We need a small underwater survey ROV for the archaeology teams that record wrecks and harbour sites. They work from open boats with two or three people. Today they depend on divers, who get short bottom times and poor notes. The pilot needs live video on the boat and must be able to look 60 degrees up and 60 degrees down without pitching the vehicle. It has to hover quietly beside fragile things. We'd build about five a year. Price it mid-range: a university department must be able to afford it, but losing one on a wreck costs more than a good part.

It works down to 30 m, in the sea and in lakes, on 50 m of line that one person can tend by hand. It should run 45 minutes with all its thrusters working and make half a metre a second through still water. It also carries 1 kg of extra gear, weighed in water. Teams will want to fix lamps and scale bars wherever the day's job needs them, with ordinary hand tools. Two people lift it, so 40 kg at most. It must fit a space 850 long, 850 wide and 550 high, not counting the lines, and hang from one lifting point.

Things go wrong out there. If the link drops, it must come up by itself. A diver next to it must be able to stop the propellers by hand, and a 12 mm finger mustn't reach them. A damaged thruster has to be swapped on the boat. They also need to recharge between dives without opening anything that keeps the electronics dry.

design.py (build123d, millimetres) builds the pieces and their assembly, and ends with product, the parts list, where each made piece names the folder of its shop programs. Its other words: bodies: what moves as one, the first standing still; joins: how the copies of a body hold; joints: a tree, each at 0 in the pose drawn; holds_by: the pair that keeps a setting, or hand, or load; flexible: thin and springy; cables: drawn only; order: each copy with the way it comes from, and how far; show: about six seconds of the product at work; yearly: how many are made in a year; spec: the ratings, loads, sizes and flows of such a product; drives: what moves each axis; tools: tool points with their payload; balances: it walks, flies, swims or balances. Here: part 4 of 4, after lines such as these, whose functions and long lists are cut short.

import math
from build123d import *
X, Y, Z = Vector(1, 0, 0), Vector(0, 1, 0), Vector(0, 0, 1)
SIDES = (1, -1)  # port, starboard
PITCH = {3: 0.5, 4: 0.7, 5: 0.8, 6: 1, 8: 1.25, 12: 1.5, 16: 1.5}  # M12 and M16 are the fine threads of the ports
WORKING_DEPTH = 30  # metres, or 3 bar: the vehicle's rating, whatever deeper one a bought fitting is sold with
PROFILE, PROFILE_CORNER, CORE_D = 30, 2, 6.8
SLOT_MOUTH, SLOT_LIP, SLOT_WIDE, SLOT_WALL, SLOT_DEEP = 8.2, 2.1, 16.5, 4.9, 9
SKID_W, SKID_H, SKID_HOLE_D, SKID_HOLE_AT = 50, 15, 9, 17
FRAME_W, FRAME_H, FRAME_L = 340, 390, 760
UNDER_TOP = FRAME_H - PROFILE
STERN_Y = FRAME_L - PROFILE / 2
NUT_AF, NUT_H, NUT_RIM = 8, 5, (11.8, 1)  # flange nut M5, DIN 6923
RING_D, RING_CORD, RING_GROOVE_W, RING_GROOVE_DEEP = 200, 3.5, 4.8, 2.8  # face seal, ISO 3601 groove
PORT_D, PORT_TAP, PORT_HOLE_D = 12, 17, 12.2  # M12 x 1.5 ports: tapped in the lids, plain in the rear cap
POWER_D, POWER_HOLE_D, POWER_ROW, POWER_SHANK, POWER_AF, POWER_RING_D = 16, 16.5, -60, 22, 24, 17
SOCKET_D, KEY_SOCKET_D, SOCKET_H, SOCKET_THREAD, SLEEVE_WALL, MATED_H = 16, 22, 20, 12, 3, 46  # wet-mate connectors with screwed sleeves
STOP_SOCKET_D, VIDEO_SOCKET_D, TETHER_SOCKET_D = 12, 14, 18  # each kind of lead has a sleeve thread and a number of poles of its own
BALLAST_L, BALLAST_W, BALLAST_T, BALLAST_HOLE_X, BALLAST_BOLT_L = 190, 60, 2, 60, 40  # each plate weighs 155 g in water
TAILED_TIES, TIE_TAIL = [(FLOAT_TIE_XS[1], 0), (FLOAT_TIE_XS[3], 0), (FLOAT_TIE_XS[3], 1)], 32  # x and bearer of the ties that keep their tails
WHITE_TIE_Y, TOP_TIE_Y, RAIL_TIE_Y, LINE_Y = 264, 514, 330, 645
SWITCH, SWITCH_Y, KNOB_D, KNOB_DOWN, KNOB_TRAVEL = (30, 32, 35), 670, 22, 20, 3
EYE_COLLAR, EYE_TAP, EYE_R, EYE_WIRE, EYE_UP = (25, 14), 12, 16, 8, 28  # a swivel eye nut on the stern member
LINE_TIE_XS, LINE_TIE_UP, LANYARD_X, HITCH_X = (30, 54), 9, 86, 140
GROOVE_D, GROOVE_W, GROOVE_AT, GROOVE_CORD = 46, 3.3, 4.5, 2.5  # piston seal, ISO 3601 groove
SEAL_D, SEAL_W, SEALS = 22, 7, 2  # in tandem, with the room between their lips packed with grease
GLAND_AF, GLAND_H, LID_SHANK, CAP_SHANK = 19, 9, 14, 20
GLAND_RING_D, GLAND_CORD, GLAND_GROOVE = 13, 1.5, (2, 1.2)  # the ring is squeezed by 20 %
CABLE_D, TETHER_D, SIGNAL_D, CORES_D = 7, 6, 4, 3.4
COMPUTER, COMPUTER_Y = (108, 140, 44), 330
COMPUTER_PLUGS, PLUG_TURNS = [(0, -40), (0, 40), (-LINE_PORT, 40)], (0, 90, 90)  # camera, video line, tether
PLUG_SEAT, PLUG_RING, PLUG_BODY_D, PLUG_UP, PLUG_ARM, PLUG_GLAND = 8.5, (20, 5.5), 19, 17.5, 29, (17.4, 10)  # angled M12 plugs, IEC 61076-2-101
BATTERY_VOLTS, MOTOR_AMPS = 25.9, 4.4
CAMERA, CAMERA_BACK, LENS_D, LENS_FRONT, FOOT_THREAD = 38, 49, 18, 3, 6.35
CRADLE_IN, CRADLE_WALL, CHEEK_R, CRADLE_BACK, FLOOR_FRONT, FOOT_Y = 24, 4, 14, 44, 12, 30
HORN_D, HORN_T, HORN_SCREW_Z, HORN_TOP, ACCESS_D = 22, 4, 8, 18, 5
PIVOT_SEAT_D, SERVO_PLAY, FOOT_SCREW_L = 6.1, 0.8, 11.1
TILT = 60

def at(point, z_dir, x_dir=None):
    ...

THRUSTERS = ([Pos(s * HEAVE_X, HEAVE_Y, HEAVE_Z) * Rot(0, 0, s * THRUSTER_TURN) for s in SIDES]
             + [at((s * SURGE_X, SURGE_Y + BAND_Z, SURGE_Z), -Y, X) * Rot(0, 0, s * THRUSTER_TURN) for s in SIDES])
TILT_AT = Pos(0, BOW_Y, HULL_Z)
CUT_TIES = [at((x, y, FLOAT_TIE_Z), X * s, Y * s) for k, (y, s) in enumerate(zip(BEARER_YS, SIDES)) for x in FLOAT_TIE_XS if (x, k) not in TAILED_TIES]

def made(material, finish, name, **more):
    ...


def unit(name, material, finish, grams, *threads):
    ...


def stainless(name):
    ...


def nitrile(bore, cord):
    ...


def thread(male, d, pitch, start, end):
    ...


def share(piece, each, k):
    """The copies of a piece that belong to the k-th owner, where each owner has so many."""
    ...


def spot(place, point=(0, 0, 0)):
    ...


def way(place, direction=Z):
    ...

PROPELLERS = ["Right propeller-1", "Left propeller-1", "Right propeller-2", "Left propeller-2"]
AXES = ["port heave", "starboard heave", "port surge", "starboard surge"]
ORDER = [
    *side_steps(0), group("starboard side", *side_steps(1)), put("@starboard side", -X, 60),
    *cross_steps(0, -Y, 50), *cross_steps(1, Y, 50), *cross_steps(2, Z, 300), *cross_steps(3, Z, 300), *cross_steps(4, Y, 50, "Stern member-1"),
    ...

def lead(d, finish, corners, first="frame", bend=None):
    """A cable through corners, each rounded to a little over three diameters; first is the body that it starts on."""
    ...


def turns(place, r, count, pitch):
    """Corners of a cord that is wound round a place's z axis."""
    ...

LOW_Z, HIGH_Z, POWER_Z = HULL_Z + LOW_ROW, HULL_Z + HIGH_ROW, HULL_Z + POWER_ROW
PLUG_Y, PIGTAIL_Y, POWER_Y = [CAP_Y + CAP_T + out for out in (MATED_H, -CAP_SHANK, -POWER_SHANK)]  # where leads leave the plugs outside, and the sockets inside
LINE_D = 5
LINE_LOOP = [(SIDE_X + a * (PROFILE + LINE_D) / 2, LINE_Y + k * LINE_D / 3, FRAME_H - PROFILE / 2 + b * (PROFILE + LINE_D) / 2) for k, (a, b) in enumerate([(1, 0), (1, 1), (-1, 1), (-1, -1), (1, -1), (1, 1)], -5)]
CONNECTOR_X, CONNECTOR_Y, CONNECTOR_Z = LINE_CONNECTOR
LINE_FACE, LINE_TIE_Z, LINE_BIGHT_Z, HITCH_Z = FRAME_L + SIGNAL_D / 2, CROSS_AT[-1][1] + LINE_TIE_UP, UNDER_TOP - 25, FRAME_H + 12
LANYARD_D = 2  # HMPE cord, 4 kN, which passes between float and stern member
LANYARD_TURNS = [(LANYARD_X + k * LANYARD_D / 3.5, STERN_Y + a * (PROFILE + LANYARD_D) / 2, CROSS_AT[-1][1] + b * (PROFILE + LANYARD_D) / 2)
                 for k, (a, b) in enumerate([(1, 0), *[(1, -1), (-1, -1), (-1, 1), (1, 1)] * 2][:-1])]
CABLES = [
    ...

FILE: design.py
    lead(LANYARD_D, "black rope", LANYARD_TURNS + [(LANYARD_X + 2 * LANYARD_D, STERN_Y, FRAME_H + LANYARD_D / 2)] + turns(at((HITCH_X, CONNECTOR_Y, HITCH_Z), X, -Z), 3.1, 6, 2.2), bend=2),  # from the stern member to a rolling hitch on the video line
    # The video line is tied to the stern member, and hangs in a bight from there to its hitch: the lanyard is taut first, whichever way the line is pulled.
    lead(SIGNAL_D, "black rubber", [(0, PLUG_Y, HIGH_Z), (0, LINE_FACE, HIGH_Z), (12, LINE_FACE, LINE_TIE_Z), (74, LINE_FACE, LINE_TIE_Z), (74, CONNECTOR_Y + 4, LINE_BIGHT_Z), (112, CONNECTOR_Y + 4, LINE_BIGHT_Z),
                             (112, CONNECTOR_Y, HITCH_Z), (160, CONNECTOR_Y, HITCH_Z), (190, CONNECTOR_Y, FRAME_H + 3), (CONNECTOR_X, CONNECTOR_Y, 420),
                             (CONNECTOR_X, CONNECTOR_Y, CONNECTOR_Z + 32), (CONNECTOR_X, CONNECTOR_Y, CONNECTOR_Z + 100), (CONNECTOR_X + 4, CONNECTOR_Y, 605)]),  # video line
    lead(LINE_D, "#2fa8c8 rope", LINE_LOOP + [(226, LINE_Y, 575)], bend=LINE_D)]  # lifting line

SERVO_NAME, MOTOR_NAME = "hobby servo standard 55 g, metal gears, 1 N m, with disc horn", "frameless torque motor 50 x 14, bore 26, 0.42 N m"
SWITCH_NAME = "subsea stop switch, latching, 30 V 2 A, 100 m"
LID_THREAD, PORT_THREAD = [thread(True, PORT_D, PITCH[PORT_D], (0, 0, 0), (0, 0, -shank)) for shank in (LID_SHANK, CAP_SHANK)]
SLEEVE_THREADS = {d: [thread(male, d, 1.5, (0, 0, z), (0, 0, z - SOCKET_THREAD)) for male, z in ((True, SOCKET_H), (False, 0))] for d in (STOP_SOCKET_D, VIDEO_SOCKET_D, SOCKET_D, TETHER_SOCKET_D, KEY_SOCKET_D)}  # socket, plug
WET_LEADS = [("Stop", STOP_SOCKET_D, "2 poles, 5 A", 14, 9), ("Signal", VIDEO_SOCKET_D, "4 poles, 5 A", 15, 11), ("Thruster", SOCKET_D, "3 poles, 10 A", 17, 13), ("Tether", TETHER_SOCKET_D, "6 poles, 5 A", 19, 16)]  # grams of socket and plug last
MASS = 36200
THRUST, PROP_RPM = 27, 1650  # rated newtons from each thruster, for which propeller and seals ask 0.34 N m at 1560 rpm; top speed at the battery's volts, with 30 N and 0.37 N m
SILVER, BLACK = "aluminium", "black anodised"

product = {
    "name": "Underwater survey ROV",
    "yearly": 5,
    "pieces": {
        **{k: v for name in ("Hoop", "Skid", "Middle rail", "Rear post", "Cross member", "Stern member") for k, v in made("aluminium 6063-T6", SILVER, name).items()},
        **{k: v for name in ("Hull tube", "Tube flange", "Dome", "Dome retainer", "Cap retainer", "Hull key", "Bulkhead") for k, v in made("acrylic", "clear", name).items()},
        **{k: v for name in ("Motor can", "Driver can", "Rotor hub", "Heave arm", "Rear cap") for k, v in made("aluminium 6061-T6", SILVER, name).items()},
        **{k: v for name in ("Nose", "Bearing plate", "Can lid") for k, v in made("aluminium 6061-T6", BLACK, name).items()},
        **{k: v for name in ("Bail", "Clamp band", "Shaft", "Ballast") for k, v in made("stainless steel 316", "stainless steel", name).items()},
        **{k: v for name in ("Tray", "Battery holder", "Surge arm") for k, v in made("aluminium 5052-H32", SILVER, name).items()},
        **{k: v for name in ("Duct", "Duct guard", "Right propeller", "Left propeller", "Servo bracket", "Pivot bracket") for k, v in made("PA12", "black plastic", name).items()},
        **{k: v for name in ("Front bearer", "Rear bearer", "Tray runner") for k, v in made("acetal (POM)", "white plastic", name).items()},
        **made("PA12", "white plastic", "Camera cradle"),
        **made("PET", "clear", "Hull strap"),  # PETG sheet
        **{k: v for name in ("Front saddle", "Rear saddle") for k, v in made("acetal (POM)", "black plastic", name).items()},
        **made("foam", "white plastic", "Float"),  # rigid closed-cell PVC buoyancy foam of 80 kg/m3, good for 40 m; the ballast is trimmed to this density
        **made("foam", "black foam", "Battery pad"), **made("foam", "black foam", "Saddle liner"),  # soft EPDM sponge
        **made("FR4", "green", "Main board"),
        "Corner bracket": unit("die-cast corner bracket 42 x 42 x 28 with lugs, for profile 30, slot 8, painted", "aluminium A380", "#9a9c98 paint", 38),
        "Hammer nut": unit("hammer nut for profile 30, slot 8, M6, stainless A4", "stainless steel 316", "stainless steel", 3.2, thread(False, 6, 1, (0, 0, 1.6), (0, 0, -4.2))),
        # Screws in metal that have no lock nut go in with thread-locker. Those in plastics go in dry, and those on acrylic are drawn to 0.8 N m at most.
        # The hull's sixteen bolts run in plain nuts, so all of their 0.8 N m clamps: 6.4 kN a flange against the O-ring's 2.1 kN, and 9 MPa on the acrylic under a nut.
        "Frame screw": stainless("ISO4762 M6x12"), "Surge screw": stainless("ISO4762 M6x16"), "Strap screw": stainless("ISO4762 M6x20"), "Strap washer": stainless("ISO7089 M6"), "Saddle screw": stainless("ISO4762 M6x40"), "Long frame screw": stainless("ISO4762 M6x30"),
        "Stern screw": stainless("ISO7380 M8x50"), "Eye screw": stainless("ISO4762 M8x30"), "Tail screw": stainless("ISO4762 M6x45"), "Tail washer": stainless("ISO7089 M6"), "Ballast nut": stainless("ISO7040 M6"),
        "Ballast screw": unit("hammer-head bolt M6 x 40 for profile 30, slot 8, stainless A4", "stainless steel 316", "stainless steel", 13, thread(True, 6, 1, (0, 0, SLOT_LIP), (0, 0, BALLAST_BOLT_L))),
        "Runner screw": stainless("ISO7380 M3x12"), "Runner nut": stainless("ISO10511 M3"), "Nose screw": stainless("ISO10642 M3x12"), "Button anode screw": stainless("ISO4762 M4x10"), "Power nut": stainless("ISO4035 M16x1.5"),
        "Anode screw": stainless("ISO4762 M6x20"), "Switch screw": stainless("ISO4762 M6x45"), "Clamp screw": stainless("ISO4762 M6x20"), "Arm screw": stainless("ISO4762 M6x20"),
        "Clamp washer": stainless("ISO7089 M6"), "Clamp nut": stainless("ISO7040 M6"), "Arm nut": stainless("ISO7040 M6"), "Flange bolt": stainless("ISO4762 M5x50"), "Cap bolt": stainless("ISO4762 M5x50"), "Cap dowel": stainless("ISO2338 4x12"),
        "Flange washer": unit("large washer 5.3 x 15 x 1, ISO 7093, stainless A4", "stainless steel 316", "stainless steel", 1.2),
        "Flange nut": unit("flange nut M5, smooth, DIN 6923, stainless A4", "stainless steel 316", "stainless steel", 2.1, thread(False, 5, PITCH[5], (0, 0, 0), (0, 0, NUT_H))),
        "Port nut": stainless("ISO4035 M12x1.5"), "Tray screw": stainless("ISO4762 M4x10"), "Probe screw": stainless("ISO4762 M4x10"), "Fork screw": stainless("ISO4762 M4x20"), "Bulkhead screw": stainless("ISO4762 M4x16"), "Deck screw": stainless("ISO4762 M4x12"), "Tray nut": stainless("ISO10511 M4"),
        "Board screw": stainless("ISO4762 M3x6"), "Horn screw": stainless("ISO4762 M3x8"), "Servo screw": stainless("TAPPING 3.5x9.5"), "Pivot pin": stainless("ISO2338 6x16"),
        "Can screw": stainless("ISO4762 M4x80"), "Duct screw": stainless("ISO4762 M4x20"), "Driver screw": stainless("ISO4762 M3x16"), "Guard screw": stainless("TAPPING 2.9x9.5"), "Bail screw": stainless("ISO7380 M3x8"),
        "Drive pin": unit("stainless spring pin 3 x 20, slotted, ISO 8752, A4", "stainless steel 316", "stainless steel", 0.66), "Propeller nut": stainless("ISO7040 M6"),
        **{name: unit("washer 6.4 x 17 x 3, DIN 7349, stainless A4", "stainless steel 316", "stainless steel", 4.6) for name in ("Thick washer", "Ballast washer", "Propeller washer")},
        "Wave washer": {**unit("wave spring washer for bearing 6000, 25.6 x 21.4 x 0.3, 40 N", "spring steel", "bright steel", 0.365), "flexible": True},
        "Grommet": {**unit("snap-in cable bushing for a 20 mm hole, 3 mm panel, nylon", "PA6", "black plastic", 1.1), "flexible": True},
        "Hull O-ring": nitrile(RING_D, RING_CORD), "Can O-ring": nitrile(GROOVE_D, GROOVE_CORD), "Port O-ring": nitrile(GLAND_RING_D, GLAND_CORD), "Power O-ring": nitrile(POWER_RING_D, GLAND_CORD),
        "Bearing inner ring": {"bought": "BEARING 6000"}, "Bearing outer ring": {"bought": "BEARING 6000"},
        "Stator": unit(MOTOR_NAME, "laminated silicon steel", "steel", 69.3), "Windings": unit(MOTOR_NAME, "copper, potted", "copper", 43),
        "Phase leads": unit(MOTOR_NAME, "copper wire in ptfe", "red plastic", 0.69), "Magnet rotor": unit(MOTOR_NAME, "steel ring with neodymium magnets", "nickel", 48.8),
        "Shaft seal": unit("rotary shaft seal 10 x 22 x 7, pressure type, 5 bar, NBR, stainless spring", "rubber NBR", "black rubber", 4.6),
        "Motor driver": unit("sensorless brushless motor driver 12 to 36 V 10 A, reversing, starts from zero throttle only, limit set to 4.4 A after 2 s at 6 A, potted on an aluminium base", "epoxy", "blue plastic", 28),
        "Motor plug": unit("keyed three-pole plug 12 x 5.5, 15 A, straight", "PA6", "yellow plastic", 1), "Supply plug": unit("keyed three-pole plug 12 x 5.5, 15 A, side entry", "PA6", "black plastic", 1),
        "Lid penetrator": unit(f"potted cable penetrator M12 x 1.5 x 14, for {CABLE_D} mm cable, 100 m", "aluminium 6061-T6", BLACK, 7, LID_THREAD),
        **{f"{name} socket": unit(f"wet-mate bulkhead socket M12 x 1.5 x {CAP_SHANK}, sleeve thread M{d}, keyed, {poles}, with pigtail", "aluminium 6061-T6", BLACK, grams, PORT_THREAD, SLEEVE_THREADS[d][0])
           for name, d, poles, grams, plug_grams in WET_LEADS},
        **{f"{name} plug": unit(f"wet-mate cable plug with locking sleeve M{d}, keyed, {poles}, moulded on its cable", "acetal (POM)", "black plastic", grams, SLEEVE_THREADS[d][1])
           for name, d, poles, socket_grams, grams in WET_LEADS},
        "Power socket": unit(f"wet-mate bulkhead socket M16 x 1.5 x {POWER_SHANK}, keyed, 3 poles, 40 A, with pigtail", "aluminium 6061-T6", BLACK, 34,
                             thread(True, POWER_D, PITCH[POWER_D], (0, 0, 0), (0, 0, -POWER_SHANK)), SLEEVE_THREADS[KEY_SOCKET_D][0]),
        "Power key": unit("wet-mate shorting plug with locking sleeve, keyed, 3 poles, 40 A", "acetal (POM)", "#c0283c plastic", 24, SLEEVE_THREADS[KEY_SOCKET_D][1]),
        "Vent plug": unit(f"vent and vacuum test plug M12 x 1.5 x {CAP_SHANK}", "aluminium 6061-T6", BLACK, 14, PORT_THREAD),
        "Relief valve": unit(f"subsea pressure relief valve M12 x 1.5 x {CAP_SHANK}, opens at 0.5 bar from inside", "aluminium 6061-T6", BLACK, 16, PORT_THREAD),
        "Depth sensor": unit(f"depth sensor 0 to 10 bar, I2C, 5 V, M12 x 1.5 x {CAP_SHANK}", "aluminium 6061-T6", "red anodised", 11, PORT_THREAD),
        "Tether eye": unit("swivel eye nut M8, 300 kg in any direction, stainless A4", "stainless steel 316", "stainless steel", 82, thread(False, 8, PITCH[8], (0, 0, 0), (0, 0, EYE_TAP))),
        **{name: unit(f"circular cable plug M12 {code}, angled, field-wired, with cord grip", "PA6", "black plastic", 23, thread(True, PORT_D, 1, (0, 0, 0), (0, 0, -PLUG_SEAT)))
           for name, code in [("Computer plug", "A, 5 pins"), ("Video plug", "D, 4 pins"), ("Modem plug", "B, 5 pins")]},
        "Eye sleeve": unit("spacer sleeve 8.2 x 10 x 20, stainless A4", "stainless steel 316", "stainless steel", 4.1),
        "Stern washer": unit("washer 8.4 x 21 x 4, DIN 7349, stainless A4", "stainless steel 316", "stainless steel", 9.2),
        "Anode": unit("zinc anode 50 x 26 x 16, M6", "zinc", "#77805f zinc", 135),  # bare; the teeth of its hammer nut bite through the anodising
        "Button anode": unit("zinc button anode 16 x 8, M4", "zinc", "grey zinc", 9),  # on a bare seat; a can's parts meet on bare faces, and its screws run in bare threads
        "Top knob": unit("press-on knob 19 mm for an M5 socket screw", "acetal (POM)", "#d8323c plastic", 3),
        "Stop switch": unit(SWITCH_NAME, "acetal (POM)", "grey plastic", 48), "Stop knob": unit(SWITCH_NAME, "acetal (POM)", "#c0283c plastic", 5),
        **{name: {**unit("cable tie 4.8 x 300, nylon, 220 N", "PA6", "black plastic", 2), "flexible": True} for name in ("Float tie", "Tailed tie")},
        **{name: {**unit("cable tie 4.8 x 200, nylon, 220 N", "PA6", "black plastic", 1.4), "flexible": True} for name in ("Rail tie", "Loom tie", "Line tie", "Top tie")},
        "White tie": {**unit("cable tie 4.8 x 200, nylon, 220 N", "PA6", "white plastic", 1.4), "flexible": True},
        "Line connector": unit("wet-mate in-line connector, 4 pins, mated pair with locking sleeve", "rubber CR", "#5f8464 rubber", 30),  # each half is moulded on its end of the video line, which is drawn through them
        "Battery": unit("lithium-ion battery pack 7S5P, 25.9 V 15 Ah, 30 A, with fuse, protection and thermistor", "lithium-ion cells in PVC", "#1f6f9c plastic", 1880),
        "Battery link": unit("two-pole panel socket with loop key, 40 A", "PA6", "#e4ee50 plastic", 24),
        "Video computer": unit("video computer with tether modem, cased, 12 to 36 V 8 W", "aluminium 6063-T6", "white paint", 420,
                               *[thread(False, PORT_D, 1, (x, y, COMPUTER[2]), (x, y, COMPUTER[2] - PLUG_SEAT - 1)) for x, y in COMPUTER_PLUGS]),
        "Compass": unit("nine-axis inertial sensor and compass, I2C, 5 V, cased", "ABS", "black plastic", 18),
        "Leak probe": unit("leak sensor, 5 V, PNP output, loop-through", "FR4", "blue plastic", 2), "Desiccant": unit("silica gel sachet 15 g, self-adhesive", "paper", "white paper", 15),
        "Standoff": unit("hexagon standoff M3 x 10, female-female, 5.5 across flats, brass", "brass", "brass", 1.8, thread(False, 3, 0.5, (0, 0, 0), (0, 0, 5)), thread(False, 3, 0.5, (0, 0, 10), (0, 0, 5))),
        "Camera": unit("USB video camera 1080p, view 80 x 50 degrees, 5 V 1.5 W, 1/4-20 foot", "aluminium 6061-T6", "#30383a paint", 95, thread(False, FOOT_THREAD, 1.27, (0, FOOT_Y, -CAMERA / 2), (0, FOOT_Y, 8 - CAMERA / 2))),
        "Camera screw": unit("button head screw 1/4-20 x 7/16", "stainless steel 316", "stainless steel", 4, thread(True, FOOT_THREAD, 1.27, (0, 0, 0), (0, 0, -FOOT_SCREW_L))),
        "Servo case": unit(SERVO_NAME, "PA6-GF30", "black plastic", 54),
        "Servo output": unit(SERVO_NAME, "aluminium 6061-T6", SILVER, 5, *[thread(False, 3, 0.5, (0, s * HORN_SCREW_Z, HORN_TOP), (0, s * HORN_SCREW_Z, HORN_TOP - HORN_T)) for s in SIDES]),
        "Pivot bush": unit("flanged plain bush 6 x 8 x 6, flange 12, plastic", "PA6", "dark grey plastic", 0.3)},
    "bodies": {
        "frame": ["Skid-1"],
        **{f"{axis} rotor": [f"{piece}-{k + 1}" for piece in ("Shaft", "Rotor hub", "Magnet rotor", "Drive pin", "Propeller washer", "Propeller nut")] + share("Bearing inner ring", 2, k) + [PROPELLERS[k]] for k, axis in enumerate(AXES)},
        "camera": ["Camera cradle-1", "Camera-1", "Camera screw-1", "Servo output-1", "Horn screw-1", "Horn screw-2", "Pivot pin-1"],
        "stop knob": ["Stop knob-1"]},
    "joins": [
        *[join for k, n in enumerate((1, 2, 3, 4)) for join in (
            [f"Stator-{n}", f"Motor can-{n}", "glue"], [f"Magnet rotor-{n}", f"Rotor hub-{n}", "glue"], [f"Rotor hub-{n}", f"Shaft-{n}", "press"], [f"Drive pin-{n}", f"Shaft-{n}", "press"],
            *[[seal, f"Nose-{n}", "press"] for seal in share("Shaft seal", SEALS, k)], *[[f"{piece}-{n}", f"Motor driver-{n}", "press"] for piece in ("Motor plug", "Supply plug")],
            *[[ring, f"Shaft-{n}", "press"] for ring in share("Bearing inner ring", 2, k)],
            [f"Bearing outer ring-{2 * n}", f"Bearing plate-{n}", "glue"], [f"Clamp band-{n}", f"Motor can-{n}", "clamp"])],
        *[[f"Tube flange-{n}", "Hull tube-1", "glue"] for n in (1, 2)], ["Hull key-1", "Hull tube-1", "glue"], ["Dome-1", "Dome retainer-1", "glue"],  # acrylic cement, on pieces that are annealed after machining
        *[[f"Saddle liner-{n}", "Hull tube-1", "glue"] for n in (1, 2)],  # self-adhesive
        ["Cap dowel-1", "Tube flange-2", "glue"],  # epoxy: a press fit would craze the acrylic
        *[[f"Loom tie-{3 * k + j + 1}", f"{piece}-{k + 1}", "tie"] for k in range(2) for j, piece in enumerate(("Middle rail", "Middle rail", "Rear post"))],
        *[[f"Tailed tie-{n}", ("Front bearer-1", "Rear bearer-1")[k], "tie"] for n, (x, k) in enumerate(TAILED_TIES, 1)], *[[f"Line tie-{n}", "Stern member-1", "tie"] for n in (1, 2)],
        *[[f"Float tie-{n}", "Front bearer-1" if n < 3 else "Rear bearer-1", "tie"] for n in range(1, len(CUT_TIES) + 1)],  # each goes through the float as well, and binds it to the bearer
        ["White tie-1", "Hoop-1", "tie"], ["Top tie-1", "Hoop-1", "tie"], *[[f"Rail tie-{n}", f"Middle rail-{n}", "tie"] for n in (1, 2)],
        ["Top knob-1", "Flange bolt-3", "press"],  # on the head's knurl, which isn't drawn
        ["Pivot bush-1", "Pivot bracket-1", "press"],  # like the shaft seals, it is sold over size, and drawn as fitted; its flange keeps it in
        ["Grommet-1", "Tray-1", "snap"], ["Pivot pin-1", "Camera cradle-1", "glue"], *[[piece, "Tray-1", "glue"] for piece in ("Battery pad-1", "Battery pad-2", "Desiccant-1")]],
    "joints": [
        *[{"name": axis, "type": "hinge", "on": "frame", "moves": f"{axis} rotor", "at": spot(t), "axis": way(t)} for axis, t in zip(AXES, THRUSTERS)],
        {"name": "camera tilt", "type": "hinge", "on": "frame", "moves": "camera", "at": spot(TILT_AT), "axis": [1, 0, 0], "range": [-TILT, TILT]},
        {"name": "stop", "type": "slide", "on": "frame", "moves": "stop knob", "at": [FRAME_W / 2, SWITCH_Y, UNDER_TOP - KNOB_DOWN], "axis": [-1, 0, 0], "range": [0, KNOB_TRAVEL], "holds_by": ["Stop knob-1", "Stop switch-1"]}],  # by the switch's own latch
    "drives": [
        *[{"joint": axis, "by": [f"Stator-{k + 1}", f"Magnet rotor-{k + 1}"], "rated": 0.42, "peak": 0.57, "speed": 6 * PROP_RPM, "brake": False} for k, axis in enumerate(AXES)],  # the driver gives 6 A for 2 s, and then holds the rated 4.4 A, whatever the pack's volts or the load
        {"joint": "camera tilt", "by": ["Servo case-1", "Servo output-1"], "rated": 0.3, "peak": 0.85, "speed": 60, "brake": False}],
    "tools": [{"on": "Cross member-1", "at": [0, PROFILE / 2, SKID_H + PROFILE], "payload_kg": 1}],  # weighed in water, and carried in place of ballast
    "balances": True,
    "cables": CABLES,
    "order": ORDER,
    "show": [
        {"move": {"port heave": -1080, "starboard heave": 1080, "camera tilt": TILT}, "seconds": 1.5, "steady": True},
        {"move": {"port surge": 1440, "starboard surge": -1440, "camera tilt": 20}, "seconds": 2, "steady": True},
        {"move": {"port surge": 2160, "starboard surge": -720, "camera tilt": -45}, "seconds": 1.2, "steady": True},
        {"move": {"port heave": 0, "starboard heave": 0, "camera tilt": 0}, "seconds": 1.5, "steady": True}],
    "spec": {
        "grams": MASS, "volts": BATTERY_VOLTS, "watts": 450, "ip": 68, "depth_m": WORKING_DEPTH, "run_hours": 0.75,
        "loads": [*[{"on": f"Motor can-{k + 1}", "newtons": THRUST, "way": way(t)} for k, t in enumerate(THRUSTERS)], {"on": "Tether eye-1", "newtons": MASS / 100, "way": [0, 0, 1]}]}}
